**Kick-off: waterproof digital steering servo**

We need a standard-size, waterproof, high-voltage digital servo to steer radio-controlled crawlers and cars of 1/10 to 1/8 scale. The buyer builds steering units for a large model-car manufacturer that reopens the price every year. These cars wade, fill with grit and jam against rocks, and each dead servo comes back to the buyer.

Plan for 30,000 a year at 17 US dollars ex works, with room to fall.

What it must do:
- 2.97 N m (30 kg cm) at stall and 0.09 s per 60 degrees unloaded, at 8.4 V. It must also run from 4.8 V.
- Hold 5 kg on a 20 mm horn, about 1.0 N m, for two minutes from cold at 25 °C. Supply power while moving that load: 15 W.
- 180 degrees of controlled travel, and no damage if a wheel jams or a link drives it further.
- At most 1 degree of free play at the horn when new.
- At most 65 g.
- Keep out puddles, mud and rinsing water. No immersion rating is asked for.
- Worn gears can be changed with hand tools.

What it must fit:
- A chassis opening of 41 x 20.7 mm, with a notch for the lead, 10 wide and 3 deep, at the output end. The body may hang 29 mm below the mounting face.
- Four 4.5 mm mounting holes on 49.5 x 10 mm, with the output axis on the long centre line, 10.2 mm from the middle.
- Horns with a 25-tooth spline, 5.9 mm across, and an M3 screw. They seat 13 to 14 mm above the mounting face.
- A receiver with three-way, 2.54 mm servo sockets and ordinary servo pulses.

We are a small gear-cutting and servo-assembly shop. Our finest hob is module 0.3, and our moulds must be plain two-plate tools without slides.

**Design reasoning**

**What the output asks of the motor**

The output needs 2.97 N m at stall and 60/0.09 = 667 degrees a second, or 111 rpm, unloaded. A 16 x 20 mm coreless brush motor gives 18.9 mN m and 21,800 rpm at 8.4 V. With a ratio of 196.3 and 80% efficiency, 0.0189 x 196.3 x 0.8 = 2.97 N m, and 21,800/196 = 111 rpm.

A brushless motor would avoid brush wear, but needs a third half-bridge and rotor sensing. The price goes against it. A can 4 mm longer would put the underside 29.8 mm below the mounting face, past the 29 mm limit. With this one the body hangs 25.8 mm.

Holding 1.0 N m takes 5.2 x 1.0/2.97 = 1.75 A. The winding is 8.4/5.2 = 1.6 ohm, so about 5 W stays in the case as heat. That heat shapes the housing.

**Four meshes on two pins**

Three meshes would need about 5.8:1 each. At 9 mm centres and module 0.3, that is 9 teeth to 51. A 9-tooth pinion on a 2 mm bore keeps only 0.13 mm of rim. Four meshes work: 11:49, 11:49, 11:34 and 10:32, together 196:1.

A pin for each gear would put the third one 18.3 mm behind the middle, and its 7.5 mm radius wheel would pass through the end wall. So the three compound gears alternate between two pins, 10.5 and 19.5 mm from the output, and the motor stands under the rear pin. The second wheel is a hat that reaches down over the motor pinion's hood.

At stall the third, second and first gears carry about 0.98, 0.33 and 0.08 N m. Modules grow from 0.3 to 0.5 and faces from 0.8 to 4.8 mm to match.

**Aluminium wheels, steel pinions**

The four wheels hold about 1.7 cm³ of metal. In steel they would add 1.7 x (7.8 - 2.8) = 8.5 g, and take the servo, without wires and components, from 58 g to over 66. They are 7075-T6, hobbed and hard anodised. The three small pinions on the pins work each tooth at least three times as often as the wheels they drive, and are hardened 420 stainless steel. The motor pinion is brass, pressed on a knurled shaft.

Each steel pinion is hobbed from end to end and its teeth are turned down to a stub. The stub drives in a broached bore of its wheel, so torque passes through teeth and not through friction alone.

I estimate 470 MPa at the output wheel's tooth roots at stall, notch included, against 500 allowed. The aluminium flanks see about 1400 MPa at stall, so the gears are wearing parts.

**Holding the output inside 14 mm**

The tooth force is 2.97/0.008/cos 25° = 410 N. The horn adds 2.97/0.020 = 149 N at the spline's end. The bearings' centres are 8.7 mm apart.

The lower bearing, 6 x 13 x 3.5, sits on a spigot of the gear deck, 2 mm deep inside the output wheel. Placed wholly below the wheel, it would raise the horn's seat from 13.2 to 15.2 mm. It carries up to 430 N of its static 440.

The upper one carries up to 370 N at stall with the horn, and 125 N at the working load. Hard jams would dent a ball bearing of 6 x 10 x 2.5, with its static 220 N, and one 3.5 wide would raise the horn's seat to 14.2 mm. So it is a plain bronze bush, 6 x 10 x 2.5: 370/(6 x 2.5) = 25 MPa, which bronze carries. Its wear is to be tested.

The lower bearing's outer ring turns, and is pressed on the gear at the bench. Its inner ring slips onto the nylon with 0.02 mm of play, so no press load passes through the balls. The bush is pressed into the top cover, and the shaft runs in it with 0.03 mm of play.

At the spline's root groove, 5.2 mm across with the M3 thread inside, the stall torque gives about 120 MPa of shear and the horn's pull 57 MPa of bending, together some 217 of the 500 MPa at which 7075-T6 yields. The groove's sharp corners add to that and must be worked out.

**A metal middle between moulded ends**

The motor stands in a 16.1 mm cradle that wraps 290 degrees of it over 16.8 mm, about 680 mm². Through 1.4 mm of nylon, 5 W over that area would cost some 34 K of the 45 K between a 25 °C day and a 70 °C cut-out. In aluminium the loss is negligible. So the middle case is 6063-T6, extruded to its section, sawn, and milled at the ends.

An all-metal housing would need the stops, posts and bearing seat milled every time. At 30,000 a year, two-plate moulds make both covers and the gear deck in PA6-GF30, with draft on their main walls.

**Water paths**

Water can enter at two case joints, eight case screws, the shaft and the lead. Gluing the joints would seal them but prevent a gear change. Each joint has a 0.6 mm O-ring in a gland 0.43 deep, squeezed 28%. Each case screw has a plain shank and a small O-ring in a conical mouth under its head. A 6 x 0.8 ring seals the shaft above its bush. The lead's three cores pass separate bores in a rubber grommet, so no channel stays between them.

**Knowing and limiting the angle**

A 5 kilohm potentiometer under the deck turns with the output. Its slit tang, 1.68 mm, springs into a 1.62 slot and follows without play. A magnetic sensor would not wear, but costs more.

The controller spreads ordinary pulses, 1 to 2 ms, over 90 degrees either way. At the usual 60 they would give only 120 of the 180 degrees. A dog on the output wheel meets stops in the top cover at 100. At stall torque the contact of about 5.4 mm², on a lever of 6.05 mm, carries 91 MPa.

**Board and wiring**

The board lies flat at the bottom beside the motor, and foam under the potentiometer holds it down through the capacitor. Two wires run under the cradle to the motor and three rise to the potentiometer. There are no plugs inside. The controller cuts the current to a fifth after 1 s of stall, and stops the drive above 70 °C.

**Putting it together, and opening it again**

1. Motor and potentiometer go on the deck, and the deck goes down into the case.
2. The first gear, the pins and the second gear follow. The third gear and the output go down together, in mesh.
3. The shaft seal goes into the top cover, and the bush is pressed in behind it. The cover goes on over the greased spline, with two screws.
4. The lead and sensor wires are soldered with the board outside the case. Board and insulator then go in from below and the motor wires are soldered.
5. The bottom cover closes with two short screws and four long ones that reach the top cover.

To change gears, remove the top screws and the long ones. The short screws keep the electronics closed.

**Check against the brief**

- Stall torque: 2.97 N m with 8.4 V at the motor. About 0.08 ohm in bridge and lead takes 5%, and the bush's friction some 370 x 0.1 x 0.003 = 0.11 N m, so 2.7 N m at the plug: missed. The motor needs fewer turns of thicker wire, worked out to cover this and the speed; it will draw more current. The output wheel's tooth roots and the lower bearing, within 6% and 3% of their limits, then carry the bush's friction too and must be worked out again.
- Speed: 0.09 s at the motor's free speed, 0.094 estimated at the plug: missed slightly.
- Running from 4.8 V: not shown. A step-down regulator can't hold the controller's 5 V rail from it; the board needs a lower rail or a regulator that steps both up and down. Torque falls with voltage, to about 2.1 N m at 6 V before losses.
- Two-minute hold: to be tested. There is no brake, so holding this load takes current.
- 15 W: moving the load at full voltage would take 8.4 x 1.75 = 14.7 W, with 0.6 W for the bush's friction and up to 8.4 x 0.35 = 2.9 W of idling losses on top. So between 1.7 and 2.2 A the controller lowers the motor's voltage to 6.6 V: 6.6 x (1.75 + 0.07 + 0.35) = 14.3 W, and with 0.08 x 2.17² = 0.4 W in bridge and lead 14.7 W. That is only 2% inside, on estimated friction, so it isn't shown: the current must be measured and the controller's limits set to it. The loaded horn turns about a third slower for it. Above 2.2 A the motor gets its full voltage, for stall. A new winding needs its own setting. Holding the load still takes about 5 W.
- Travel: met, with 180 degrees driven by ordinary pulses and 200 between stops. The same change of pulse turns the horn 180/120 = 1.5 times as far as usual, which makes the steering coarser.
- Jams without damage: missed at the aluminium flanks, which bed in. Does the buyer accept that bedding-in, or 70 g or more and a higher price for hardened steel wheels? Steel presses harder on steel than on aluminium, so those flanks must be checked at stall first. The stops, the output wheel's tooth roots, the lower bearing and the bush are to be tested. First the nylon must be worked out damp and at 70 °C: the stops at 91 MPa, and the lower bearing's spigot at 39 MPa of bending before its notch.
- Free play: the last mesh gives 0.025/8 rad = 0.18 degrees, the whole train an estimated 0.8, and the bush's play 0.03 x 2.2/8.7/8 rad = 0.05 more; to be tested.
- Mass: not shown. To the pieces' 58 g the lead adds about 3.5 g; the board's components must be weighed, and may take 3.5 g more.
- Water and mud: to be tested.
- Gear change with hand tools: met for the output gear and the three compound gears, as ready-pressed spares. Missed for the motor pinion, which is pressed on the motor. The motor is sold as a spare with its pinion on; it comes out from below, and its two wires take a soldering iron. Will the buyer allow that, or must they get a plug?
- Opening: met. The body is 40.5 x 20.2 mm, and the 8.5 mm grommet, 0.8 proud, passes in the notch. Depth is met at 25.8 mm.
- Mounting holes (4.5 mm on 49.5 x 10), output position (10.2 mm from the middle), spline (25 teeth, 5.9 mm) and M3 thread: met. Horn seat: met at 13.2 mm.
- Receiver: the three-way plug has 2.54 mm pitch, met. Pulse response is to be tested.
- Price: not costed. The brush motor, potentiometer, extruded case and moulded covers serve it.
- 30,000 a year: the moulds and the extrusion suit it; shop capacity is to be tested.

The model below still lacks the new winding and a supply for 4.8 V. Those, the open sums and the buyer's answers hold up its release.

design.py (build123d, millimetres) builds the pieces and their assembly, and ends with product, the parts list, where each made piece names the folder of its shop programs. Its other words: bodies: what moves as one, the first standing still; joins: how the copies of a body hold; joints: a tree, each at 0 in the pose drawn; stops: copies that meet at the end of a range; couples: gears, screws, belts and cables; cables: drawn only; order: each copy with the way it comes from, and how far; show: about six seconds of the product at work; in_place: wound, tied or threaded where it sits; yearly: how many are made in a year; spec: the ratings, loads, sizes and flows of such a product; drives: what moves each axis; tools: tool points with their payload. Part 1 of 2:

FILE: design.py
"""Standard-size waterproof digital servo: coreless motor, four spur meshes, potentiometer feedback."""

import math
from collections import namedtuple

from build123d import *


# Case. Heights count from the servo's underside; the output and the lead are at -y.
WIDTH, LENGTH, CORNER_R = 20.2, 40.5, 1.8
CASE_BOTTOM, CASE_TOP, TOP = 3.2, 25.8, 38.0
EDGE_R, DRAFT, INNER_DRAFT = 0.5, 1.0, 0.5
BOSS_D, BOSS_TOP = 13.0, 39.0
LUG_WIDTH, LUG_SPAN, LUG_THICK, LUG_R = 18.0, 55.0, 2.7, 2.0
MOUNT_X, MOUNT_Y, MOUNT_D, MOUNT_SLOT = 10.0, 49.5, 4.5, 2.0  # standard servo bay, holes on 49.5 x 10
GUSSET_THICK, GUSSET_TOP, GUSSET_END, GUSSET_R, LUG_BLEND = 1.3, 31.3, 26.6, 0.6, 0.4
LABEL_Y, LABEL_WIDTH, LABEL_LENGTH, LABEL_R, LABEL_THICK = 9.4, 16.0, 10.4, 1.6, 0.1
LABEL_MARGIN, LABEL_DEPTH = 0.3, 0.2
MARK_X, MARK_Y, MARK_D, MARK_DEPTH = 7.5, 17.7, 3.4, 0.05

# Axes
OUTPUT_Y = -10.2
LAST_MESH, OTHER_MESHES = 10.5, 9.0  # centre distances
CENTRE_Y = OUTPUT_Y + LAST_MESH
MOTOR_Y = CENTRE_Y + OTHER_MESHES
TRAVEL, STOP_ANGLE = 90, 100  # either side of neutral: the controller's range, and the hard stops beyond it

# Case screws. At 0.04 N m each clamps with 125 N: 32 MPa on the nylon under a top screw's head, 26 under the others.
SIDE_X, SIDE_Y, SIDE_D, SIDE_PITCH, SIDE_RECESS = 8.0, -3.1, 1.6, 0.35, 3.7
TOP_SEAT, BOTTOM_SEAT = 36.4, 1.6
TOP_SCREW, BOTTOM_SCREW, SIDE_HOLE, SIDE_THREAD, SIDE_CORE, SIDE_DRILLED = 16, 8, 1.7, 4.4, 1.25, 5.4
SHANK_D, SIDE_THREADED, LONG_THREADED = 1.3, 5, 8  # threaded at the tip only; the plain shank carries the O-ring
WIDE_HOLE = 2.0  # for screws that only pass by
LONG_X, LONG_Y, LONG_D, LONG_PITCH, LONG_SCREW = 7.15, 17.3, 1.7, 0.6, 30
LONG_HOLE, LONG_PILOT, LONG_RECESS, POST_R = 1.8, 1.35, 3.5, 1.8
SIDE_SCREWS = [(side * SIDE_X, SIDE_Y) for side in (-1, 1)]
LONG_SCREWS = [(side * LONG_X, end * LONG_Y) for end in (-1, 1) for side in (-1, 1)]

# Seals
JOINT_CORD, JOINT_GLAND, CASE_LIP = 0.6, 0.43, 0.26  # squeezed 28% with room to bulge, behind a wall that runs unbroken past the side screws
HEAD_CORD, HEAD_GLAND, HEAD_GLAND_D = 0.4, 0.6, 2.0  # the head wedges the ring 23% between its shank and a conical mouth
SHAFT_CORD, SHAFT_GLAND_D, SHAFT_GLAND, SHAFT_HOLE = 0.8, 7.3, 1.0, 6.2
GROMMET_Z, GROMMET_D, GROMMET_FLANGE = 13.0, 8.5, 0.8
GROMMET_NECK, GROMMET_HOLE, GROMMET_BARB, GROMMET_BARB_LENGTH = 7.1, 6.5, 7.9, 1.0
GROMMET_BORE, GROMMET_PITCH, BUNCHED = 1.3, 2.0, 30  # three separate bores in a triangle; each grips and seals one core all round

# Inside of the middle case
CASE_WALL, CRADLE_D, CRADLE_WALL, CRADLE_OPEN, CRADLE_CHAMFER = 1.4, 16.1, 1.3, 70, 0.3  # the close cradle takes the motor's heat
PORT_D, PORT_R, PORT_SLIT, SIDE_BOSS_R, PROFILE_R = 2.1, 2.2, 1.3, 1.8, 0.4
NEST_WIDTH, NEST_LENGTH, NEST_R, NEST_DEPTH, NEST_PLAY = 18.3, 38.6, 1.3, 2.9, 0.1
STAND_OFF = 0.15  # the bottom cover's posts end this short, so that it closes on its O-ring

# Gear deck
DECK_BOTTOM = CASE_TOP - NEST_DEPTH
DECK_TOP, LEDGE_TOP, RIM_TOP, RIM_WALL, RIM_PLAY, DECK_CHAMFER = 24.3, 25.75, 26.9, 0.85, 0.03, 0.2
DECK_PINCH = 0.03  # the top cover's posts land this much before its rim, so the six screws clamp the deck to the case
SEAT_PLAY, WHEEL_ROOM, HOOD_SLIT = 0.1, 0.15, 1.2
HOOD_R, HOOD_CEILING, HOOD_TOP, HOOD_BOSS_R, HOOD_BOSS_TOP = 3.4, 26.1, 27.1, 2.0, 29.2
PAD_TOP, COLLAR_R, ROOT_R = 25.4, 3.8, 0.15  # the floor is 2.5 thick round the lower bearing's spigot
POT_RING_WALL, POT_RING_HEIGHT, HEAD_SINK = 1.2, 1.5, 0.3

# Inside of the covers
INNER_R, GEAR_ROOM_INSET = 0.3, 0.3
CEILING, SEAT_R, CORNER_POST_R, HEAD_BOSS_R = 36.7, 6.2, 1.5, 2.8
STOP_BOTTOM, STOP_THICK, STOP_WEB, STOP_CORE, ROOF_RIB, ROOF_RIB_HEIGHT = 32.25, 4.0, 1.0, 1.4, 0.8, 1.4
CHANNEL_WIDTH, CHANNEL_RIB, CHANNEL_DEPTH = 1.8, 0.9, 1.6
FLOOR, HEAD_BOSS_TOP, TRAY_WALL = 1.3, 2.8, 1.1

# Gears: module, teeth, pressure angle, profile shift, thinning of the tooth, addendum in modules.
# At stall the aluminium roots carry 255 MPa, 470 with the notch (ISO 6336), of 500; the hardened steel ones 600, of 1300.
# The wheels' flanks bear 820 MPa at the rated torque; a stall puts 1400 on them and beds them in, so the gears are wearing parts.
# The thinning includes 0.025 that a wheel's teeth gain in hard anodising: 0.025 of backlash stays in each of the last three meshes.
Gear = namedtuple("Gear", "module teeth angle shift backlash addendum", defaults=[1.0])
MOTOR_PINION, FIRST_WHEEL = Gear(0.3, 11, 20, 0.5, 0.01), Gear(0.3, 49, 20, -0.5, 0.05)  # module 0.3, the finest hob
FIRST_PINION, SECOND_WHEEL = Gear(0.3, 11, 20, 0.4, 0.03), Gear(0.3, 49, 20, -0.4, 0.02, 0.9)
SECOND_PINION, THIRD_WHEEL = Gear(0.4, 11, 25, 0.15, 0.04), Gear(0.4, 34, 25, -0.15, 0.01, 0.9)
THIRD_PINION, OUTPUT_WHEEL = Gear(0.5, 10, 25, 0.15, 0.04), Gear(0.5, 32, 25, -0.15, 0.01, 0.9)
SPLINE_TEETH, SPLINE_D, SPLINE_ROOT_D = 25, 5.9, 5.2  # 25T servo spline
SPLINE_RELIEF = 0.5  # the groove at its foot, where the broach's chips break off

# A pinion's teeth are turned down to a stub, which drives in the broached bore of its wheel.
Stub = namedtuple("Stub", "d pilot length end_chamfer")
FIRST_STUB, SECOND_STUB, THIRD_STUB = Stub(3.6, 2.9, 0.85, 0.3), Stub(4.7, 3.7, 2.3, 0.1), Stub(5.4, 4.1, 2.5, 0.1)
STUB_PRESS, FLANK_PRESS, BREAK = 0.05, 0.03, 0.1

# Gear stack: underside and length of each piece. The gears float 0.2 on the centre pin and 0.15 on the rear pin.
MOTOR_PINION_Z, MOTOR_PINION_LENGTH, MOTOR_PINION_BORE, MOTOR_KNURL = 23.9, 1.9, 2.0, 2.04
FIRST_Z, FIRST_LENGTH, FIRST_FACE = 24.55, 2.6, 0.8
SECOND_Z, SECOND_LENGTH, SECOND_FACE = 29.25, 5.55, 1.25
THIRD_Z, THIRD_LENGTH, THIRD_FACE = 27.2, 7.6, 2.4
HAT_Z, HAT_D, HAT_BORE, HAT_DEPTH = 25.65, 9.4, 7.5, 3.7
HAT_HEIGHT = SECOND_Z + SECOND_STUB.length - HAT_Z

# Pins and bushes. The bushes are reamed to the pins' size and hold them without play; their seats keep their distances within 0.02.
# The hardened pinions keep their reamed bores, too small to grind
PIN_D, PIN_BORE, CENTRE_PIN, REAR_PIN, PIN_TOP = 2.0, 2.02, 13.8, 9.8, 36.7  # DIN 5402 needle rollers
BUSH_D, BUSH_LENGTH, BUSH_FLANGE_D, BUSH_FLANGE, BUSH_PRESS = 3.6, 1.6, 4.2, 0.2, 0.03  # knurled
BUSH_BOSS_R, ROOF_BOSS_Z, PIN_POCKET_D, PIN_POCKET_TOP = 2.9, 35.1, 2.3, 37.0

# Output gear and its bearings: bore, outside, width. The lower one's outer ring is pressed onto the gear; its inner ring slips onto the nylon.
# The lower one (618/6, static rating 440 N) takes 308 N of the 410 N tooth force at stall, and 430 N at most with a 20 mm horn.
# The upper one is a plain bronze bush: with the horn it takes 125 N at rated torque and 370 at stall, 25 MPa. A ball bearing of its size bears 220 N.
UPPER_BEARING, LOWER_BEARING = (6, 10, 2.5), (6, 13, 3.5)
SEAT_PRESS, SLIP, END_FLOAT = 0.01, 0.02, 0.15  # N7 on the gear
UPPER_PRESS, UPPER_PLAY = 0.05, 0.03  # of the bush in the top cover, and of the shaft in the bush
OUTPUT_Z, SKIRT_D, WHEEL_Z, OUTPUT_FACE = 25.7, 14.5, 27.2, 4.8  # the skirt under the wheel holds the lower bearing
HUB_D, UPPER_BEARING_Z, SPLINE_Z = 6.5, 34.9, 39.0
DOG_WIDTH, DOG_TOP, DOG_R = 2.4, 34.7, 2.5  # the dog on the wheel meets a stop with 5.4 mm2: 91 MPa at stall torque
SPLINE_TOP, SPLINE_CHAMFER, HORN_SCREW_D, HORN_MOUTH = 43.2, 0.3, 3.0, 3.6  # M3 horn screw
HORN_THREAD, HORN_CORE, HORN_DRILLED, HORN_POINT = 6.0, 2.5, 7.5, 0.45
RELIEF_D, RELIEF_DEPTH, SLOT_WIDTH, SLOT_LENGTH, SLOT_DEPTH, LEAD_IN = 11.5, 0.3, 1.62, 4.6, 2.2, 0.3

# Motor and potentiometer
MOTOR_D, MOTOR_LENGTH, MOTOR_BOSS_D, MOTOR_BOSS, MOTOR_SHAFT = 16.0, 20.0, 5.0, 0.8, 2.0
MOTOR_SCREW_X, MOTOR_SCREW, MOTOR_HOLE, MOTOR_THREAD, MOTOR_TAB_X, MOTOR_TAB = 5.5, 3, 1.8, 2.4, 5.0, 1.4
POT_D, POT_HEIGHT, POT_SHAFT = 10.0, 6.5, 3.0
POT_TANG, POT_TANG_SLIT, POT_TANG_LENGTH = 1.68, 0.6, 6.0  # the slit tang springs against both flanks of its slot, so it follows without play
POT_END_ROOM = 0.4  # over the tang
POT_SCREW_X, POT_SCREW, POT_EAR, POT_EAR_THICK = 6.7, 5, 3.4, 1.0
POT_TAB_X, POT_TAB_PITCH, POT_TAB = -3.8, 2.0, 1.5
FOAM_SIDE, FOAM_THICK = 6.0, 6.0  # the capacitor sinks 0.8 into it, which holds the board on its seat

# Board
BOARD_THICK, FILM_THICK, BOARD_WIDTH, BOARD_FRONT, BOARD_BACK = 0.8, 0.2, 17.2, -18.7, 3.0
BOARD_PLAY = 0.2
BOARD_Z = CASE_BOTTOM + NEST_DEPTH - BOARD_PLAY - FILM_THICK - BOARD_THICK
BOARD_NOTCH, BOARD_GAP, FILM_FRONT, FILM_WINDOW, FILM_WINDOW_END = 2.2, 0.5, -4.3, 7.6, -2.2
CAPACITOR_Y, LEAD_PAD_Y, LEAD_PAD_PITCH, POT_PAD_X, POT_PAD_Y = -8.3, -13.8, 2.2, 6.9, -9.5
MOTOR_PAD_X, MOTOR_PAD_Y, WIRE_HOLE, FINE_WIRE_HOLE = 2.6, -3.3, 1.0, 0.6
LOOP_X, LOOP_Y, LOOP_Z, LOOP_PITCH = 3.0, -3.2, 12.4, 1.0  # the sensor wires' slack lies behind the capacitor
LEAD_PADS = [(k * LEAD_PAD_PITCH, LEAD_PAD_Y) for k in (-1, 0, 1)]
POT_PADS = [(POT_PAD_X, POT_PAD_Y + k * POT_TAB_PITCH) for k in (-1, 0, 1)]
MOTOR_PADS = [(side * MOTOR_PAD_X, MOTOR_PAD_Y) for side in (-1, 1)]

# Lead, plug and tie
CORE_D, MOTOR_WIRE_D, POT_WIRE_D = 1.5, 1.0, 0.7
PLUG_LENGTH, PLUG_WIDTH, PLUG_THICK, PLUG_PITCH = 14.4, 7.7, 2.7, 2.54  # JR servo plug, 2.54 pitch
PLUG_GRIP, PLUG_GRIP_WIDTH, PLUG_GRIP_THICK, PLUG_KEY = 5.3, 8.0, 3.1, 0.6
PLUG_WINDOW_AT, PLUG_WINDOW, PLUG_TONGUE, PLUG_SLIT, PLUG_MOUTH, PLUG_CHAMFER = 4.0, 2.0, 2.6, 0.2, 1.1, 0.2
PLUG_NOSE, PLUG_CELL, CONTACT_LENGTH = 0.8, 1.8, 10.0
PLUG_AT, PLUG_ANGLE = (26.1, -21.3, PLUG_GRIP_WIDTH / 2), 71
TIE_AT, TIE_ANGLE, TIE_WIDTH, TIE_THICK = (28.9, 11.9, 0), 32, 2.8, 0.3

BASE = (Align.CENTER, Align.CENTER, Align.MIN)
HANG = (Align.CENTER, Align.CENTER, Align.MAX)


def level(z):
    return Plane.XY.offset(z)


def polar(r, angle):
    return r * math.cos(angle), r * math.sin(angle)


def tip_r(gear):
    return gear.module * (gear.teeth / 2 + gear.addendum + gear.shift)


def root_r(gear):
    return gear.module * (gear.teeth / 2 - 1.25 + gear.shift)


def tooth_gaps(gear):
    """The gaps of an involute gear that has a tooth on +x."""
    alpha, pitch_r = math.radians(gear.angle), gear.module * gear.teeth / 2
    base_r, root, outer = pitch_r * math.cos(alpha), root_r(gear), tip_r(gear) + 0.1 * gear.module
    gap = gear.module * (math.pi / 2 - 2 * gear.shift * math.tan(alpha)) + gear.backlash
    involute = lambda a: math.tan(a) - a
    half = lambda r: gap / 2 / pitch_r - involute(alpha) + involute(math.acos(min(base_r / r, 1)))
    start = base_r if base_r > root + 0.4 * gear.module else root
    radii = [start + (outer - start) * (k / 5) ** 1.5 for k in range(6)]
    with BuildSketch() as one:
        with BuildLine():
            for side in (-1, 1):
                Spline([polar(r, side * half(r)) for r in radii])
                if start > root:
                    Line(polar(root, side * half(root)), polar(start, side * half(start)))
            ThreePointArc(polar(root, -half(root)), (root, 0), polar(root, half(root)))
            ThreePointArc(polar(outer, -half(outer)), (outer, 0), polar(outer, half(outer)))
        make_face()
        fillet(one.vertices().sort_by_distance((0, 0, 0))[:2], min(0.35 * gear.module, 0.85 * root * half(root)))
    with BuildSketch() as gaps:
        with PolarLocations(0, gear.teeth, start_angle=180 / gear.teeth):
            add(one.sketch)
    return gaps.sketch


def spline_gaps():
    """The 90 degree V grooves of the spline, which has a tooth on +x."""
    root, depth = SPLINE_ROOT_D / 2, (SPLINE_D - SPLINE_ROOT_D) / 2
    with BuildSketch() as gaps:
        with PolarLocations(0, SPLINE_TEETH, start_angle=180 / SPLINE_TEETH):
            Polygon((root, 0), (root + depth, -depth), (root + 2 * depth, -depth), (root + 2 * depth, depth), (root + depth, depth), align=None)
    return gaps.sketch


def stub_bore(pinion, stub):
    """The broached bore that grips a pinion's stub teeth on tips and flanks."""
    with BuildSketch() as bore:
        Circle((stub.d - STUB_PRESS) / 2)
        add(tooth_gaps(pinion._replace(backlash=pinion.backlash + FLANK_PRESS)), mode=Mode.SUBTRACT)
        Circle(stub.pilot / 2)
    return bore.sketch


def half_section(points):
    """A turned piece's half section through (radius, height) points."""
    with BuildSketch(Plane.XZ) as section:
        with BuildLine():
            Polyline(points, close=True)
        make_face()
    return section.sketch


def side_slots(width):
    """Round-ended slots from the two side screws out through the side walls."""
    with BuildSketch() as slots:
        with Locations([(x + math.copysign(width, x), y) for x, y in SIDE_SCREWS]):
            SlotCenterToCenter(2 * width, width)
    return slots.sketch


def nest_outline(inset=0.0):
    """The outline with which deck and bottom cover nest in the middle case."""
    with BuildSketch() as outline:
        RectangleRounded(NEST_WIDTH - 2 * inset, NEST_LENGTH - 2 * inset, max(NEST_R - inset, 0.5))
    return outline.sketch


def corner_posts(radius, reach=2.0):
    """Posts of that radius round the long screws, each drawn out into its corner."""
    with BuildSketch() as posts:
        with GridLocations(2 * LONG_X + reach, 2 * LONG_Y + reach, 2, 2):
            RectangleRounded(2 * radius + reach, 2 * radius + reach, radius)
    return posts.sketch


def screw_gland():
    """The conical mouth of a case screw's hole, from the head's seat (z = 0) up."""
    with BuildPart() as gland:
        Cone(HEAD_GLAND_D / 2, SIDE_HOLE / 2, HEAD_GLAND, align=BASE)
    return gland.part


def stop_outline():
    """The two stops in plan: each runs from the bearing's way in to the side wall, and lies flat against the output gear's dog."""
    with BuildSketch() as stops:
        for side, face in ((1, Align.MAX), (-1, Align.MIN)):
            with Locations(Location((0, OUTPUT_Y), side * STOP_ANGLE)), Locations((side * (DOG_WIDTH / 2 + STOP_THICK), 0)):
                Rectangle(STOP_THICK, WIDTH, align=(face, Align.MAX))
        Rectangle(NEST_WIDTH, NEST_LENGTH, mode=Mode.INTERSECT)
        with Locations((0, OUTPUT_Y)):
            Circle(UPPER_BEARING[1] / 2 + SEAT_PLAY, mode=Mode.SUBTRACT)
        with Locations((0, CENTRE_Y)):
            Circle(tip_r(THIRD_WHEEL) + 2 * WHEEL_ROOM, mode=Mode.SUBTRACT)
    return stops.sketch


def make_top_cover():
    lug_top, bearing_top = CASE_TOP + LUG_THICK, UPPER_BEARING_Z + UPPER_BEARING[2]
    pins, posts = [(0, CENTRE_Y), (0, MOTOR_Y)], RIM_TOP - DECK_PINCH
    with BuildPart() as cover:
        # Shell, with the recesses for the top screws
        with BuildSketch(level(CASE_TOP)):
            RectangleRounded(WIDTH, LENGTH, CORNER_R)
        extrude(amount=TOP - CASE_TOP, taper=DRAFT)
        with BuildSketch(level(TOP_SEAT)):
            add(side_slots(SIDE_RECESS))
        extrude(amount=TOP - TOP_SEAT, mode=Mode.SUBTRACT)
        fillet(cover.edges().group_by(Axis.Z)[-1], EDGE_R)
        # Forked lugs and their gussets
        with BuildPart() as lugs:
            with BuildSketch(level(CASE_TOP)):
                RectangleRounded(LUG_WIDTH, LUG_SPAN, LUG_R)
            extrude(amount=LUG_THICK, taper=DRAFT)
            fillet(lugs.edges().group_by(Axis.Z)[-1], EDGE_R / 2)
            with BuildSketch(level(CASE_TOP)):
                with GridLocations(MOUNT_X, MOUNT_Y, 2, 2):
                    Circle(MOUNT_D / 2)
                with GridLocations(MOUNT_X, MOUNT_Y + MOUNT_D, 2, 2):
                    Rectangle(MOUNT_SLOT, MOUNT_D)
            extrude(amount=LUG_THICK, mode=Mode.SUBTRACT)
        fillet([e for e in cover.edges().filter_by(Axis.X) if abs(e.center().Z - lug_top) < 1e-3 and abs(e.center().Y) < LENGTH / 2], LUG_BLEND)
        with BuildPart() as gussets:
            root, sunk = LENGTH / 2 - EDGE_R, lug_top - 2 * GUSSET_R
            with BuildSketch(Plane.YZ):
                for end in (-1, 1):
                    Polygon([(end * y, z) for y, z in ((root, sunk), (GUSSET_END, sunk), (GUSSET_END, lug_top), (root, GUSSET_TOP))][::end], align=None)
            extrude(amount=GUSSET_THICK / 2, both=True)
            fillet([e for e in gussets.edges().filter_by(Plane.YZ).filter_by(Axis.Z, reverse=True) if e.center().Z > lug_top], GUSSET_R)
        # Boss round the output
        with BuildSketch(level(TOP)):
            with Locations((0, OUTPUT_Y)):
                Circle(BOSS_D / 2)
        extrude(amount=BOSS_TOP - TOP, taper=DRAFT)
        fillet(cover.edges().group_by(Axis.Z)[-1], EDGE_R)
        # Label recess and the round marks of the mould's inserts
        with BuildSketch(level(TOP)):
            with Locations((0, LABEL_Y)):
                RectangleRounded(LABEL_WIDTH + 2 * LABEL_MARGIN, LABEL_LENGTH + 2 * LABEL_MARGIN, LABEL_R + LABEL_MARGIN)
        extrude(amount=-LABEL_DEPTH, mode=Mode.SUBTRACT)
        with Locations(level(TOP)), GridLocations(2 * MARK_X, 2 * MARK_Y, 2, 2):
            Cylinder(MARK_D / 2, MARK_DEPTH, align=HANG, mode=Mode.SUBTRACT)
        # Gear room
        with BuildPart(mode=Mode.SUBTRACT) as room:
            with BuildSketch(level(CASE_TOP)):
                add(nest_outline(GEAR_ROOM_INSET))
            extrude(amount=CEILING - CASE_TOP, taper=DRAFT)
            fillet(room.edges().group_by(Axis.Z)[-1], INNER_R)
        # Stops
        with BuildSketch(level(STOP_BOTTOM)):
            add(stop_outline())
        extrude(amount=CEILING - STOP_BOTTOM, taper=-INNER_DRAFT)
        # Corner posts for the long screws, and a channel of two ribs under each top screw; all stand on the deck
        with BuildSketch(level(posts)):
            add(corner_posts(CORNER_POST_R, 1.0))
            with Locations((0, SIDE_Y)), GridLocations(NEST_WIDTH - 2 * GEAR_ROOM_INSET - CHANNEL_DEPTH / 2, 0, 2, 1):
                RectangleRounded(CHANNEL_DEPTH, CHANNEL_WIDTH + 2 * CHANNEL_RIB, 0.2)
        extrude(amount=CEILING - posts, taper=-INNER_DRAFT)
        with BuildSketch(level(CASE_TOP)):
            with Locations((0, SIDE_Y)):
                SlotCenterToCenter(2 * SIDE_X, CHANNEL_WIDTH)
        extrude(amount=ROOF_BOSS_Z - CASE_TOP, taper=INNER_DRAFT, mode=Mode.SUBTRACT)
        # Bosses under the roof
        with BuildSketch(level(ROOF_BOSS_Z)):
            with Locations(SIDE_SCREWS):
                Circle(HEAD_BOSS_R)
                Rectangle(2 * HEAD_BOSS_R, CENTRE_Y - SIDE_Y, align=(Align.CENTER, Align.MIN))
            Rectangle(NEST_WIDTH, NEST_LENGTH, mode=Mode.INTERSECT)
            with Locations(pins):
                Circle(BUSH_BOSS_R)
            with Locations((0, OUTPUT_Y)):
                Circle(SEAT_R)
        extrude(amount=CEILING - ROOF_BOSS_Z)
        with BuildSketch(level(CEILING)):
            Rectangle(ROOF_RIB, NEST_LENGTH)
            with Locations(pins):
                Rectangle(NEST_WIDTH, ROOF_RIB)
        extrude(amount=-ROOF_RIB_HEIGHT)
        # The stops are cored beside the wall, against sink
        beyond = math.radians(STOP_ANGLE - 90)
        core_y = OUTPUT_Y + SIDE_X * math.tan(beyond) + (DOG_WIDTH / 2 + STOP_WEB + STOP_CORE / 2) / math.cos(beyond)
        with Locations((0, core_y, STOP_BOTTOM)), GridLocations(2 * SIDE_X, 0, 2, 1):
            Cone(STOP_CORE / 2, STOP_CORE / 2 - 0.04, TOP_SEAT - HEAD_GLAND - STOP_BOTTOM, align=BASE, mode=Mode.SUBTRACT)
        # Bearing seat, shaft seal gland and shaft hole
        seat, seat_top, gland_top = (UPPER_BEARING[1] - UPPER_PRESS) / 2, bearing_top, bearing_top + SHAFT_GLAND
        with BuildPart(mode=Mode.PRIVATE) as bore:
            revolve(half_section([(0, ROOF_BOSS_Z), (seat + 0.3, ROOF_BOSS_Z), (seat, ROOF_BOSS_Z + 0.3), (seat, seat_top),
                                  (SHAFT_GLAND_D / 2 + 0.15, seat_top), (SHAFT_GLAND_D / 2, seat_top + 0.15), (SHAFT_GLAND_D / 2, gland_top),
                                  (SHAFT_HOLE / 2, gland_top), (SHAFT_HOLE / 2, BOSS_TOP), (0, BOSS_TOP)]), Axis.Z)
        with Locations((0, OUTPUT_Y)):
            add(bore.part, mode=Mode.SUBTRACT)
        # Seats for the bushes
        with Locations(level(ROOF_BOSS_Z)), Locations(pins):
            Cylinder((BUSH_D - BUSH_PRESS) / 2, BUSH_LENGTH - BUSH_FLANGE + BREAK, align=BASE, mode=Mode.SUBTRACT)
            Cone(BUSH_D / 2 + BREAK, BUSH_D / 2 - BREAK, 2 * BREAK, align=BASE, mode=Mode.SUBTRACT)
            Cylinder(PIN_POCKET_D / 2, PIN_POCKET_TOP - ROOF_BOSS_Z, align=BASE, mode=Mode.SUBTRACT)
        # Seats and holes for the screws
        with BuildSketch(level(TOP_SEAT)):
            add(side_slots(SIDE_RECESS))
        extrude(amount=CEILING - TOP_SEAT, mode=Mode.SUBTRACT)
        with Locations(level(TOP_SEAT)), Locations(SIDE_SCREWS):
            add(screw_gland(), rotation=(180, 0, 0), mode=Mode.SUBTRACT)
            Cylinder(SIDE_HOLE / 2, TOP_SEAT - ROOF_BOSS_Z, align=HANG, mode=Mode.SUBTRACT)
        with Locations(level(posts)), Locations(LONG_SCREWS):
            Cone(LONG_PILOT / 2, LONG_PILOT / 2 - 0.09, CEILING - posts, align=BASE, mode=Mode.SUBTRACT)
            Cone(LONG_D / 2, LONG_PILOT / 2 - 0.05, 0.3, align=BASE, mode=Mode.SUBTRACT)
    return cover.part


def case_profile(cradle_d=CRADLE_D):
    """The extruded section: bay, motor cradle, side bosses and four open screw ports."""
    inner_width, inner_length = WIDTH - 2 * CASE_WALL, LENGTH - 2 * CASE_WALL
    with BuildSketch() as room:
        with Locations((0, -inner_length / 2)):
            Rectangle(inner_width, inner_length / 2 + MOTOR_Y, align=(Align.CENTER, Align.MIN))
        with Locations((0, MOTOR_Y)):
            Circle(CRADLE_D / 2 + CRADLE_WALL, mode=Mode.SUBTRACT)
        fillet(room.vertices().group_by(Axis.Y)[-1], 1.0)
        with Locations(SIDE_SCREWS):
            Circle(SIDE_BOSS_R, mode=Mode.SUBTRACT)
        with Locations(LONG_SCREWS):
            Circle(PORT_R, mode=Mode.SUBTRACT)
        fillet([v for v in room.vertices() if v.Y < CENTRE_Y], PROFILE_R)
        gap = LONG_X - PORT_R
        horn_y = MOTOR_Y + gap / math.tan(math.radians(CRADLE_OPEN / 2))
        Polygon((0, MOTOR_Y), (gap, horn_y), (gap, inner_length / 2), (-gap, inner_length / 2), (-gap, horn_y), align=None)
        with Locations((0, MOTOR_Y)):
            Circle(cradle_d / 2)
        with Locations(LONG_SCREWS):
            Circle(PORT_D / 2)
        with Locations([(0, end * (LONG_Y + 0.1)) for end in (-1, 1)]):
            Rectangle(2 * LONG_X, PORT_SLIT)
    with BuildSketch() as profile:
        RectangleRounded(WIDTH, LENGTH, CORNER_R)
        add(room.sketch, mode=Mode.SUBTRACT)
    return profile.sketch


def make_middle_case():
    with BuildPart() as case:
        with BuildSketch(level(CASE_BOTTOM)):
            add(case_profile())
        extrude(amount=CASE_TOP - CASE_BOTTOM)
        # At each end: the O-ring's rebate, the nest, and two tapped holes
        for face, inward in ((CASE_BOTTOM, 1), (CASE_TOP, -1)):
            with BuildSketch(level(face)):
                RectangleRounded(WIDTH - 2 * CASE_LIP, LENGTH - 2 * CASE_LIP, CORNER_R - CASE_LIP)
            extrude(amount=inward * JOINT_GLAND, mode=Mode.SUBTRACT)
            with BuildSketch(level(face)):
                add(nest_outline())
            extrude(amount=inward * NEST_DEPTH, mode=Mode.SUBTRACT)
            with BuildSketch(level(face + inward * NEST_DEPTH)):
                with Locations(SIDE_SCREWS):
                    Circle(SIDE_D / 2)
            extrude(amount=inward * SIDE_THREAD, mode=Mode.SUBTRACT)
            with BuildSketch(level(face + inward * NEST_DEPTH)):
                with Locations(SIDE_SCREWS):
                    Circle(SIDE_CORE / 2)
            extrude(amount=inward * SIDE_DRILLED, mode=Mode.SUBTRACT)
        with Locations((0, MOTOR_Y, DECK_BOTTOM)):
            Cone(CRADLE_D / 2, CRADLE_D / 2 + CRADLE_CHAMFER, CRADLE_CHAMFER, align=HANG, mode=Mode.SUBTRACT)
        # Hole for the grommet
        with BuildSketch(Plane.XZ.offset(LENGTH / 2)):
            with Locations((0, GROMMET_Z)):
                Circle(GROMMET_HOLE / 2)
        extrude(amount=-CASE_WALL, mode=Mode.SUBTRACT)
    return case.part


def make_bottom_cover():
    with BuildPart() as cover:
        with BuildSketch(level(CASE_BOTTOM)):
            RectangleRounded(WIDTH, LENGTH, CORNER_R)
        extrude(amount=-CASE_BOTTOM, taper=DRAFT)
        # Notches for the side screws
        with BuildSketch():
            add(side_slots(SIDE_RECESS))
        extrude(amount=BOTTOM_SEAT, mode=Mode.SUBTRACT)
        fillet(cover.edges().group_by(Axis.Z)[0], EDGE_R)
        # Lip: it locates the cover, backs the O-ring and carries the board
        with BuildSketch(level(CASE_BOTTOM)):
            add(nest_outline(NEST_PLAY / 2))
        extrude(amount=BOARD_Z - CASE_BOTTOM)
        chamfer(cover.edges().group_by(Axis.Z)[-1], 0.2)
        with BuildSketch(level(BOARD_Z)):
            add(nest_outline(TRAY_WALL))
        extrude(amount=FLOOR - BOARD_Z, taper=INNER_DRAFT, mode=Mode.SUBTRACT)
        # Bosses over the screw heads, and posts that carry and locate the board
        for places, radius, top in ((SIDE_SCREWS + LONG_SCREWS, HEAD_BOSS_R, HEAD_BOSS_TOP), (SIDE_SCREWS, POST_R, BOARD_Z)):
            with BuildSketch(level(FLOOR)):
                with Locations(places):
                    Circle(radius)
                add(nest_outline(TRAY_WALL / 2), mode=Mode.INTERSECT)
            extrude(amount=top - FLOOR)
        with BuildSketch(level(HEAD_BOSS_TOP)):
            add(corner_posts(POST_R))
            add(nest_outline(NEST_PLAY / 2), mode=Mode.INTERSECT)
        extrude(amount=CASE_BOTTOM + NEST_DEPTH - STAND_OFF - HEAD_BOSS_TOP)
        chamfer(cover.edges().group_by(Axis.Z)[-1], 0.2)
        # Room for the heads, and the screw holes
        with BuildSketch(level(FLOOR)):
            add(side_slots(SIDE_RECESS))
        extrude(amount=BOTTOM_SEAT - FLOOR, mode=Mode.SUBTRACT)
        with Locations(LONG_SCREWS):
            Cylinder(LONG_RECESS / 2, BOTTOM_SEAT, align=BASE, mode=Mode.SUBTRACT)
        for places, hole in ((SIDE_SCREWS, SIDE_HOLE), (LONG_SCREWS, LONG_HOLE)):
            with Locations(level(BOTTOM_SEAT)), Locations(places):
                add(screw_gland(), mode=Mode.SUBTRACT)
                Cylinder(hole / 2, CASE_BOTTOM + NEST_DEPTH, align=BASE, mode=Mode.SUBTRACT)
    return cover.part


def hood_room():
    """The seat of the motor's boss, and the room for its pinion under the hood."""
    seat, top = (MOTOR_BOSS_D + SEAT_PLAY) / 2, HOOD_CEILING - DECK_BOTTOM
    with BuildPart() as room:
        revolve(half_section([(0, 0), (seat + 0.3, 0), (seat, 0.3), (seat, MOTOR_BOSS), (seat - 0.13, top), (0, top)]), Axis.Z)
    return room.part


def make_gear_deck():
    pot_screws = [(side * POT_SCREW_X, OUTPUT_Y) for side in (-1, 1)]
    spigot, spigot_top = (LOWER_BEARING[0] - SLIP) / 2, OUTPUT_Z + LOWER_BEARING[2] - BREAK
    rim, wheel = GEAR_ROOM_INSET + RIM_PLAY, tip_r(FIRST_WHEEL) + WHEEL_ROOM
    with BuildPart() as deck:
        # Plate: it nests in the middle case and backs the O-ring; the rim on it nests in the top cover
        with BuildSketch(level(DECK_BOTTOM)):
            add(nest_outline(NEST_PLAY / 2))
        extrude(amount=LEDGE_TOP - DECK_BOTTOM)
        with BuildSketch(level(LEDGE_TOP)):
            add(nest_outline(rim))
        extrude(amount=RIM_TOP - LEDGE_TOP, taper=DRAFT)
        chamfer(deck.edges().group_by(Axis.Z)[-1] + deck.edges().group_by(Axis.Z)[0], DECK_CHAMFER)
        with BuildPart(mode=Mode.SUBTRACT) as bays:
            with BuildSketch(level(DECK_TOP)):
                add(nest_outline(rim + RIM_WALL))
                with Locations(LONG_SCREWS):
                    Circle(POST_R, mode=Mode.SUBTRACT)
            extrude(amount=RIM_TOP - DECK_TOP)
            fillet(bays.edges().group_by(Axis.Z)[0], INNER_R)
        # Thick floor, collar and spigot for the lower bearing; hood for the rear pin
        with BuildSketch(level(DECK_TOP)):
            add(nest_outline(rim))
            with Locations((0, SIDE_Y - WIDE_HOLE)):
                Rectangle(WIDTH, LENGTH, align=(Align.CENTER, Align.MAX), mode=Mode.INTERSECT)
        extrude(amount=PAD_TOP - DECK_TOP)
        with BuildPart(mode=Mode.PRIVATE) as post:
            revolve(half_section([(0, PAD_TOP), (COLLAR_R + OUTPUT_Z - PAD_TOP, PAD_TOP), (COLLAR_R, OUTPUT_Z), (spigot, OUTPUT_Z),
                                  (spigot, spigot_top - LEAD_IN), (spigot - LEAD_IN, spigot_top), (0, spigot_top)]), Axis.Z)
            fillet(post.edges().filter_by(GeomType.CIRCLE).filter_by_position(Axis.Z, OUTPUT_Z, OUTPUT_Z).sort_by(SortBy.RADIUS)[0], ROOT_R)
        with Locations((0, OUTPUT_Y)):
            add(post.part)
        with Locations((0, MOTOR_Y, DECK_TOP)):
            Cylinder(HOOD_R, HOOD_TOP - DECK_TOP, align=BASE)
            Cylinder(HOOD_BOSS_R, HOOD_BOSS_TOP - DECK_TOP, align=BASE)
        # Room for the first wheel
        with BuildPart(mode=Mode.SUBTRACT) as wheel_room:
            with Locations((0, CENTRE_Y, DECK_TOP)):
                Cone(wheel, wheel + 0.05, HOOD_BOSS_TOP + BREAK - DECK_TOP, align=BASE)
            fillet(wheel_room.edges().group_by(Axis.Z)[0], INNER_R)
        # The rear pin's socket is open toward the wheel, where it bears no load
        with Locations((0, MOTOR_Y, HOOD_BOSS_TOP)):
            Box(HOOD_SLIT, HOOD_BOSS_R, HOOD_BOSS_TOP - PIN_TOP + REAR_PIN, align=(Align.CENTER, Align.MAX, Align.MAX), mode=Mode.SUBTRACT)
        # Ring that centres the potentiometer and stiffens the floor, with a boss for each of its ears
        with BuildSketch(level(DECK_BOTTOM)):
            with Locations(pot_screws):
                Circle(POT_EAR / 2)
            with Locations((0, OUTPUT_Y)):
                Circle(POT_D / 2 + SEAT_PLAY + POT_RING_WALL)
                Circle(POT_D / 2 + SEAT_PLAY, mode=Mode.SUBTRACT)
        extrude(amount=-POT_RING_HEIGHT)
        # Holes
        with Locations((0, MOTOR_Y, DECK_BOTTOM)):
            add(hood_room(), mode=Mode.SUBTRACT)
        with Locations((0, MOTOR_Y, DECK_TOP)), GridLocations(2 * MOTOR_SCREW_X, 0, 2, 1):
            CounterBoreHole(MOTOR_HOLE / 2, LONG_RECESS / 2, HEAD_SINK)
        with Locations((0, MOTOR_Y, HOOD_BOSS_TOP)):
            Cylinder(PIN_D / 2, HOOD_BOSS_TOP - PIN_TOP + REAR_PIN, align=HANG, mode=Mode.SUBTRACT)
        with Locations((0, CENTRE_Y, DECK_TOP)):
            Cylinder((BUSH_D - BUSH_PRESS) / 2, DECK_TOP - DECK_BOTTOM, align=HANG, mode=Mode.SUBTRACT)
            Cone(BUSH_D / 2 - BREAK, BUSH_D / 2 + BREAK, 2 * BREAK, align=HANG, mode=Mode.SUBTRACT)
        for places, d in (([(0, OUTPUT_Y)], POT_SHAFT + 0.2), (pot_screws, LONG_PILOT), (LONG_SCREWS, WIDE_HOLE), (SIDE_SCREWS, SIDE_HOLE)):
            with Locations(level(spigot_top)), Locations(places):
                Hole(d / 2)
        # Above the O-ring the rim is open at the top screws
        with BuildSketch(level(LEDGE_TOP)):
            add(side_slots(CHANNEL_WIDTH))
        extrude(amount=RIM_TOP - LEDGE_TOP, mode=Mode.SUBTRACT)
    return deck.part


def dog_outline():
    """The hub with its dog, which points to -y at neutral."""
    with BuildSketch() as outline:
        Circle(HUB_D / 2)
        Rectangle(DOG_WIDTH, SKIRT_D, align=(Align.CENTER, Align.MAX))
        fillet(outline.vertices().filter_by_position(Axis.Y, -HUB_D / 2, -BREAK), DOG_R)
        Circle(SKIRT_D / 2, mode=Mode.INTERSECT)
    return outline.sketch


def make_output_gear():
    top, hub_top, dog_top, spline_start, wheel = (z - OUTPUT_Z for z in (SPLINE_TOP, UPPER_BEARING_Z - END_FLOAT, DOG_TOP, SPLINE_Z, WHEEL_Z))
    tip, journal, seat, seat_depth = tip_r(OUTPUT_WHEEL), UPPER_BEARING[0] / 2, (LOWER_BEARING[1] - SEAT_PRESS) / 2, LOWER_BEARING[2]
    floor, wheel_top, neck = seat_depth + RELIEF_DEPTH, wheel + OUTPUT_FACE, spline_start - SPLINE_RELIEF
    with BuildPart() as gear:
        revolve(half_section([
            (0, floor), (RELIEF_D / 2, floor), (RELIEF_D / 2, seat_depth), (seat, seat_depth), (seat, LEAD_IN), (seat + LEAD_IN, 0), (SKIRT_D / 2, 0), (SKIRT_D / 2, wheel),
            (tip - BREAK, wheel), (tip, wheel + BREAK), (tip, wheel_top - BREAK), (tip - BREAK, wheel_top), (HUB_D / 2, wheel_top), (HUB_D / 2, hub_top),
            (journal, hub_top), (journal, neck - 0.2), (SPLINE_D / 2, neck), (SPLINE_ROOT_D / 2, neck), (SPLINE_ROOT_D / 2, spline_start), (SPLINE_D / 2, spline_start),
            (SPLINE_D / 2, top - SPLINE_CHAMFER), (SPLINE_D / 2 - SPLINE_CHAMFER, top), (0, top)]), Axis.Z)
        with BuildSketch(level(wheel)):
            add(tooth_gaps(OUTPUT_WHEEL))
        extrude(amount=OUTPUT_FACE, dir=(0, 0, 1), mode=Mode.SUBTRACT)
        with BuildSketch(level(wheel_top)):
            add(dog_outline())
        extrude(amount=dog_top - wheel_top)
        with BuildSketch(level(spline_start)):
            add(spline_gaps())
        extrude(amount=top - spline_start, mode=Mode.SUBTRACT)
        # Thread for the horn screw
        with Locations((0, 0, top)):
            CounterSinkHole(HORN_SCREW_D / 2, HORN_MOUTH / 2, HORN_THREAD, counter_sink_angle=90)
            Hole(HORN_CORE / 2, HORN_DRILLED)
        with Locations((0, 0, top - HORN_DRILLED)):
            Cone(0, HORN_CORE / 2, HORN_POINT, align=HANG, mode=Mode.SUBTRACT)
        # Slot for the potentiometer's tang, with a lead-in that turns the tang into line
        with BuildSketch(level(floor)):
            SlotOverall(SLOT_LENGTH, SLOT_WIDTH)
        extrude(amount=SLOT_DEPTH, mode=Mode.SUBTRACT)
        chamfer([e for e in gear.edges(Select.LAST).group_by(Axis.Z)[0] if e.length < 2 * SLOT_LENGTH], LEAD_IN)
    return gear.part


def pinion_contour(gear, length, stub=None):
    """The outside of a pinion's blank, from the end with the stub (z = 0) up."""
    tip, end = tip_r(gear), stub.end_chamfer if stub else BREAK
    start = [(stub.d / 2 - 0.2, 0), (stub.d / 2, 0.2), (stub.d / 2, stub.length), (tip, stub.length)] if stub else [(tip - BREAK, 0), (tip, BREAK)]
    return [*start, (tip, length - end), (tip - end, length)]


def pinion(gear, length, stub=None, bore=PIN_BORE):
    r = bore / 2
    with BuildPart() as part:
        revolve(half_section([(r, BREAK), (r + BREAK, 0), *pinion_contour(gear, length, stub), (r + BREAK, length), (r, length - BREAK)]), Axis.Z)
        extrude(tooth_gaps(gear), amount=length, dir=(0, 0, 1), mode=Mode.SUBTRACT)
    return part.part


def make_motor_pinion():
    return pinion(MOTOR_PINION, MOTOR_PINION_LENGTH, bore=MOTOR_PINION_BORE)


def make_first_pinion():
    return pinion(FIRST_PINION, FIRST_LENGTH, FIRST_STUB)


def make_second_pinion():
    return pinion(SECOND_PINION, SECOND_LENGTH, SECOND_STUB)


def make_third_pinion():
    return pinion(THIRD_PINION, THIRD_LENGTH, THIRD_STUB)


def flat_wheel(gear, face, hub, stub):
    with BuildPart() as part:
        Cylinder(tip_r(gear), face, align=BASE)
        chamfer(part.edges().group_by(Axis.Z)[-1], BREAK)
        extrude(tooth_gaps(gear), amount=face, dir=(0, 0, 1), mode=Mode.SUBTRACT)
        extrude(stub_bore(hub, stub), amount=face, dir=(0, 0, 1), mode=Mode.SUBTRACT)
    return part.part


def make_first_wheel():
    return flat_wheel(FIRST_WHEEL, FIRST_FACE, FIRST_PINION, FIRST_STUB)


def make_third_wheel():
    return flat_wheel(THIRD_WHEEL, THIRD_FACE, THIRD_PINION, THIRD_STUB)


def make_second_wheel():
    tip = tip_r(SECOND_WHEEL)
    with BuildPart() as hat:
        revolve(half_section([(0, HAT_DEPTH), (HAT_BORE / 2, HAT_DEPTH), (HAT_BORE / 2, 0), (tip - BREAK, 0), (tip, BREAK), (tip, SECOND_FACE - BREAK), (tip - BREAK, SECOND_FACE),
                              (HAT_D / 2, SECOND_FACE), (HAT_D / 2, HAT_HEIGHT - 0.4), (HAT_D / 2 - 0.4, HAT_HEIGHT), (0, HAT_HEIGHT)]), Axis.Z)
        extrude(tooth_gaps(SECOND_WHEEL), amount=SECOND_FACE, dir=(0, 0, 1), mode=Mode.SUBTRACT)
        extrude(stub_bore(SECOND_PINION, SECOND_STUB), amount=HAT_HEIGHT, dir=(0, 0, 1), mode=Mode.SUBTRACT)
    return hat.part


def bush_contour():
    """The outside of a bush, from its small end (z = 0) up to the flange's face."""
    neck = BUSH_LENGTH - BUSH_FLANGE
    return [(BUSH_D / 2 - 0.2, 0), (BUSH_D / 2, 0.3), (BUSH_D / 2, neck), (BUSH_FLANGE_D / 2, neck), (BUSH_FLANGE_D / 2, BUSH_LENGTH)]


def make_bush():
    r = PIN_D / 2
    with BuildPart() as bush:
        revolve(half_section([(r, 0), *bush_contour(), (r + 0.2, BUSH_LENGTH), (r, BUSH_LENGTH - 0.2)]), Axis.Z)
    return bush.part


def core_offset(k, spread, pitch=CORE_D):
    """Core k's place across and above the lead's middle; the outer cores lie spread degrees from under the middle one."""
    spread = math.radians(spread)
    return k * pitch * math.sin(spread), (2 / 3 - abs(k)) * pitch * math.cos(spread)


def make_grommet():
    """Along z, with the outer flange's seat on z = 0 and the barb below it."""
    barb_end = -CASE_WALL - GROMMET_BARB_LENGTH
    with BuildPart() as grommet:
        revolve(half_section([(0, barb_end), (GROMMET_HOLE / 2 - 0.1, barb_end), (GROMMET_BARB / 2, -CASE_WALL - 0.3), (GROMMET_BARB / 2, -CASE_WALL),
                              (GROMMET_NECK / 2, -CASE_WALL), (GROMMET_NECK / 2, 0), (GROMMET_D / 2, 0), (GROMMET_D / 2, GROMMET_FLANGE), (0, GROMMET_FLANGE)]), Axis.Z)
        fillet(grommet.edges().group_by(Axis.Z)[-1], EDGE_R)
        with BuildSketch(level(barb_end)):
            with Locations([core_offset(k, BUNCHED, GROMMET_PITCH) for k in (-1, 0, 1)]):
                Circle(GROMMET_BORE / 2)
        extrude(amount=GROMMET_FLANGE - barb_end, mode=Mode.SUBTRACT)
    return grommet.part


def board_outline():
    with BuildSketch() as outline:
        with Locations((0, BOARD_FRONT)):
            Rectangle(BOARD_WIDTH, BOARD_BACK - BOARD_FRONT, align=(Align.CENTER, Align.MIN))
        with Locations((0, MOTOR_Y)):
            Circle(MOTOR_D / 2 + BOARD_GAP, mode=Mode.SUBTRACT)
        add(corner_posts(POST_R + 0.2), mode=Mode.SUBTRACT)
        add(side_slots(BOARD_NOTCH), mode=Mode.SUBTRACT)
    return outline.sketch


def make_control_board():
    with BuildPart() as board:
        extrude(board_outline(), amount=BOARD_THICK, dir=(0, 0, 1))
        with Locations(LEAD_PADS + MOTOR_PADS):
            Hole(WIRE_HOLE / 2)
        with Locations(POT_PADS):
            Hole(FINE_WIRE_HOLE / 2)
    return board.part


def make_insulator():
    with BuildPart() as film:
        with BuildSketch():
            with Locations((0, FILM_FRONT)):
                Rectangle(BOARD_WIDTH, BOARD_BACK - FILM_FRONT, align=(Align.CENTER, Align.MIN))
            with Locations((0, MOTOR_Y)):
                Circle((MOTOR_D + BOARD_GAP) / 2, mode=Mode.SUBTRACT)
            with Locations((0, FILM_WINDOW_END)):
                RectangleRounded(FILM_WINDOW, FILM_WINDOW, 1.0, align=(Align.CENTER, Align.MAX), mode=Mode.SUBTRACT)
            with Locations([(x + math.copysign(BOARD_NOTCH / 2, x), y - BOARD_NOTCH / 2) for x, y in SIDE_SCREWS]):
                RectangleRounded(2 * BOARD_NOTCH, 2 * BOARD_NOTCH, 1.0, mode=Mode.SUBTRACT)
        extrude(amount=FILM_THICK)
    return film.part


def make_foam_pad():
    with BuildPart() as pad:
        with BuildSketch():
            RectangleRounded(FOAM_SIDE, FOAM_SIDE, 1.0)
        extrude(amount=FOAM_THICK)
    return pad.part


def make_label():
    with BuildPart() as label:
        with BuildSketch():
            RectangleRounded(LABEL_WIDTH, LABEL_LENGTH, LABEL_R)
        extrude(amount=LABEL_THICK)
    return label.part


# Bought pieces


def make_motor_stator():
    """Can, front flange, inner magnet and brush cap; the mounting face is z = 0."""
    r, bore, back = MOTOR_D / 2, MOTOR_SHAFT / 2 + 0.02, -MOTOR_LENGTH
    with BuildPart() as stator:
        revolve(half_section([(bore, MOTOR_BOSS), (MOTOR_BOSS_D / 2 - 0.2, MOTOR_BOSS), (MOTOR_BOSS_D / 2, MOTOR_BOSS - 0.2), (MOTOR_BOSS_D / 2, 0), (r - 0.3, 0), (r, -0.3),
                              (r, back + 0.3), (r - 0.3, back), (2.5, back), (2.5, back - 0.6), (bore, back - 0.6), (bore, back + 1.5), (r - 0.9, back + 1.5),
                              (r - 0.9, -2.5), (r - 2.2, -2.5), (r - 2.2, back + 5.5), (bore, back + 5.5)]), Axis.Z)
        with GridLocations(2 * MOTOR_SCREW_X, 0, 2, 1):
            Cylinder(SIDE_D / 2, MOTOR_THREAD, align=HANG, mode=Mode.SUBTRACT)
        with Locations((0, 0, back)), GridLocations(2 * MOTOR_TAB_X, 0, 2, 1):
            Box(1.6, 0.4, MOTOR_TAB, align=HANG)
    return stator.part


def make_motor_rotor():
    """Shaft with a knurled end, commutator and cup winding."""
    knurl = MOTOR_KNURL / 2
    r, shaft, back, end = MOTOR_D / 2, MOTOR_SHAFT / 2, -MOTOR_LENGTH, MOTOR_PINION_Z + MOTOR_PINION_LENGTH - DECK_BOTTOM
    with BuildPart() as rotor:
        revolve(half_section([(0, end), (shaft - 0.2, end), (knurl, end - 0.2), (knurl, MOTOR_BOSS + 0.3), (shaft, MOTOR_BOSS + 0.2),
                              (shaft, back + 5.4), (2, back + 5.4), (2, back + 5), (r - 1.9, back + 5), (r - 1.9, -3), (r - 1.2, -3),
                              (r - 1.2, back + 4), (2, back + 4), (2, back + 1.6), (shaft, back + 1.6), (shaft, back - 0.5), (0, back - 0.5)]), Axis.Z)
    return rotor.part

def make_potentiometer():
    """The mounting face is z = 0."""
    with BuildPart() as pot:
        Cylinder(POT_D / 2, POT_HEIGHT, align=HANG)
        chamfer(pot.edges().group_by(Axis.Z)[0], 0.3)
        with BuildSketch(level(-POT_RING_HEIGHT)):
            SlotCenterToCenter(2 * POT_SCREW_X, POT_EAR)
            with GridLocations(2 * POT_SCREW_X, 0, 2, 1):
                Circle(LONG_HOLE / 2, mode=Mode.SUBTRACT)
        extrude(amount=-POT_EAR_THICK)
        with Locations((POT_TAB_X, 0, -POT_HEIGHT)), GridLocations(0, POT_TAB_PITCH, 1, 3):
            Box(0.3, 1.0, POT_TAB, align=HANG)
        revolve(half_section([(0, 0), (POT_SHAFT / 2 + 0.02, 0), (POT_SHAFT / 2 + 0.02, -3.5), (4.2, -3.5), (4.2, -5.1), (0, -5.1)]), Axis.Z, mode=Mode.SUBTRACT)
    return pot.part


def make_potentiometer_shaft():
    end = OUTPUT_Z + LOWER_BEARING[2] + RELIEF_DEPTH + SLOT_DEPTH - POT_END_ROOM - DECK_BOTTOM
    r = POT_SHAFT / 2
    with BuildPart() as shaft:
        revolve(half_section([(0, end), (r, end), (r, -3.6), (4, -3.6), (4, -5), (0, -5)]), Axis.Z)
        with Locations((0, 0, end)), GridLocations(0, POT_TANG + r, 1, 2):
            Box(POT_SHAFT + 1, r, POT_TANG_LENGTH, align=HANG, mode=Mode.SUBTRACT)
        chamfer(shaft.edges().group_by(Axis.Z)[-1], LEAD_IN)
        with Locations((0, 0, end)):
            Box(POT_SHAFT + 1, POT_TANG_SLIT, POT_TANG_LENGTH, align=HANG, mode=Mode.SUBTRACT)
    return shaft.part


def bearing_ring(size, outer):
    bore, outside, width = size[0] / 2, size[1] / 2, size[2]
    wall = (outside - bore) / 4
    split, lip = bore + wall, outside - wall
    if outer:
        points = [(split + 0.03, 0.15), (lip, 0.15), (lip, 0), (outside - 0.15, 0), (outside, 0.15)]
    else:
        points = [(bore, 0.15), (bore + 0.15, 0), (split, 0)]
    with BuildPart() as ring:
        revolve(half_section(points + [(r, width - z) for r, z in reversed(points)]), Axis.Z)
    return ring.part


def make_upper_bush():
    bore, outside, width = (UPPER_BEARING[0] + UPPER_PLAY) / 2, UPPER_BEARING[1] / 2, UPPER_BEARING[2]
    with BuildPart() as bush:
        revolve(half_section([(bore, BREAK), (bore + BREAK, 0), (outside - BREAK, 0), (outside, BREAK), (outside, width - 0.2),
                              (outside - 0.2, width), (bore + BREAK, width), (bore, width - BREAK)]), Axis.Z)
    return bush.part


def make_lower_bearing_inner():
    return bearing_ring(LOWER_BEARING, False)


def make_lower_bearing_outer():
    return bearing_ring(LOWER_BEARING, True)


def needle(length):
    with BuildPart() as pin:
        Cylinder(PIN_D / 2, length, align=BASE)
        chamfer(pin.edges().filter_by(GeomType.CIRCLE), 0.2)
    return pin.part


def make_centre_pin():
    return needle(CENTRE_PIN)


def make_rear_pin():
    return needle(REAR_PIN)


def shank(d, length, tip_d, tip, threaded=None):
    """A screw's half section from its tip up to the head; above a thread of that length the shank is plain."""
    waist = [(d / 2, threaded - length), (SHANK_D / 2, threaded + 0.3 - length), (SHANK_D / 2, 0)] if threaded else [(d / 2, 0)]
    return [(0, -length), (tip_d / 2, -length), (d / 2, tip - length), *waist]


def make_top_screw():
    with BuildPart() as screw:
        revolve(half_section([*shank(SIDE_D, TOP_SCREW, 1.2, 0.2, SIDE_THREADED), (1.5, 0), (1.5, 1.44), (1.38, 1.6), (0, 1.6)]), Axis.Z)
        with BuildSketch(level(1.6)):
            RegularPolygon(0.75, 6, major_radius=False)
        extrude(amount=-0.88, mode=Mode.SUBTRACT)
    return screw.part


def pan_screw(stem, head):
    """A cross-recessed pan head, 3.2 across."""
    with BuildPart() as screw:
        revolve(half_section([*stem, (1.6, 0), (1.6, head), (0, head)]), Axis.Z)
        fillet(screw.edges().group_by(Axis.Z)[-1], 0.7)
        with BuildSketch(level(head)):
            Rectangle(1.6, 0.4)
            Rectangle(0.4, 1.6)
        extrude(amount=-0.75, mode=Mode.SUBTRACT)
    return screw.part


def make_bottom_screw():
    return pan_screw(shank(SIDE_D, BOTTOM_SCREW, 1.2, 0.2, SIDE_THREADED), 1.3)


def make_motor_screw():
    return pan_screw(shank(SIDE_D, MOTOR_SCREW, 1.2, 0.2), 1.3)


def make_long_screw():
    return pan_screw(shank(LONG_D, LONG_SCREW, 0.3, 1.4, LONG_THREADED), 1.4)


def make_potentiometer_screw():
    return pan_screw(shank(LONG_D, POT_SCREW, 0.3, 1.4), 1.4)


def o_ring(bore, cord):
    with BuildPart() as ring:
        Torus((bore + cord) / 2, cord / 2)
    return ring.part


def make_shaft_seal():
    return o_ring(UPPER_BEARING[0], SHAFT_CORD)


def make_screw_seal():
    return o_ring(SHANK_D, HEAD_CORD)


def make_case_seal():
    """An O-ring as it lies, stretched round the deck or the bottom cover's lip."""
    with BuildPart() as seal:
        with BuildSketch(mode=Mode.PRIVATE) as way:
            add(nest_outline((NEST_PLAY - JOINT_CORD) / 2))
        path = way.wire()
        with BuildSketch(Plane(path @ 0, z_dir=path % 0)):
            Circle(JOINT_CORD / 2)
        sweep(path=path)
    return seal.part


def make_plug():
    """Along x from its nose, on edge; the keyed side is -y."""
    with BuildPart() as plug:
        with BuildSketch(Plane.YZ) as nose:
            Rectangle(PLUG_THICK, PLUG_WIDTH)
            chamfer(nose.vertices().group_by(Axis.X)[0], PLUG_KEY)
        extrude(amount=PLUG_LENGTH - PLUG_GRIP)
        chamfer(plug.edges().group_by(Axis.X)[0], PLUG_CHAMFER)
        with Locations((PLUG_LENGTH, PLUG_THICK / 2, 0)):
            Box(PLUG_GRIP, PLUG_GRIP_THICK, PLUG_GRIP_WIDTH, align=(Align.MAX, Align.MAX, Align.CENTER))
        # For each contact: a flared mouth, its cell, and a window with the slit tongue that latches it
        cells, onward = [(0, 0, k * PLUG_PITCH) for k in (-1, 0, 1)], (Align.MIN, Align.CENTER, Align.CENTER)
        with BuildSketch(Plane.YZ):
            with GridLocations(0, PLUG_PITCH, 1, 3):
                Rectangle(PLUG_MOUTH + 2 * PLUG_CHAMFER, PLUG_MOUTH + 2 * PLUG_CHAMFER)
        extrude(amount=PLUG_CHAMFER, taper=45, mode=Mode.SUBTRACT)
        with Locations(cells):
            Box(PLUG_NOSE, PLUG_MOUTH, PLUG_MOUTH, align=onward, mode=Mode.SUBTRACT)
            with Locations((PLUG_NOSE, 0, 0)):
                Box(PLUG_LENGTH, PLUG_CELL, PLUG_CELL, align=onward, mode=Mode.SUBTRACT)
            with Locations((PLUG_WINDOW_AT, PLUG_THICK / 2, 0)):
                Box(PLUG_WINDOW, PLUG_THICK / 2, PLUG_CELL, align=onward, mode=Mode.SUBTRACT)
                with Locations([(PLUG_WINDOW, 0, side * (PLUG_CELL - PLUG_SLIT) / 2) for side in (-1, 1)]):
                    Box(PLUG_TONGUE, PLUG_THICK / 2, PLUG_SLIT, align=onward, mode=Mode.SUBTRACT)
    return plug.part


def make_plug_contact():
    with BuildPart() as contact:
        with BuildSketch(Plane.YZ):
            Rectangle(PLUG_CELL, PLUG_CELL)
        extrude(amount=CONTACT_LENGTH)
        with BuildSketch(Plane.YZ):
            Rectangle(0.64, 0.64)
        extrude(amount=6, mode=Mode.SUBTRACT)
    return contact.part


def make_twist_tie():
    """A band round four strands that run along y, twisted shut on top, with its two ends."""
    width, height = 4 * CORE_D + 0.3, 3 * CORE_D + 0.2
    top = height + 2 * TIE_THICK
    with BuildPart() as tie:
        with BuildSketch(Plane.XZ):
            with Locations((0, top / 2)):
                RectangleRounded(width + 2 * TIE_THICK, top, 1.0)
                RectangleRounded(width, height, 1.0 - TIE_THICK, mode=Mode.SUBTRACT)
        extrude(amount=TIE_WIDTH / 2, both=True)
        with BuildSketch(level(top - TIE_THICK / 2)):
            Polygon((-4.8, -2.4), (-4.1, -3.9), (3.2, -0.9), (4.6, -0.3), (7.8, -1.0), (7.9, 1.8), (4.6, 0.6), (3.4, 1.6), (1.6, 1.3), align=None)
        extrude(amount=2 * TIE_THICK)
        with Locations((4.2, 0.2, top + TIE_THICK / 2)):
            Cylinder(0.7, 1.6, rotation=(0, 90, 0))
    return tie.part


def meshed(gear, turn, toward, mate):
    """The turn of a mate that lies in the direction toward, seen from a gear with that turn."""
    return toward + 180 - (180 - gear.teeth * (toward - turn)) / mate.teeth
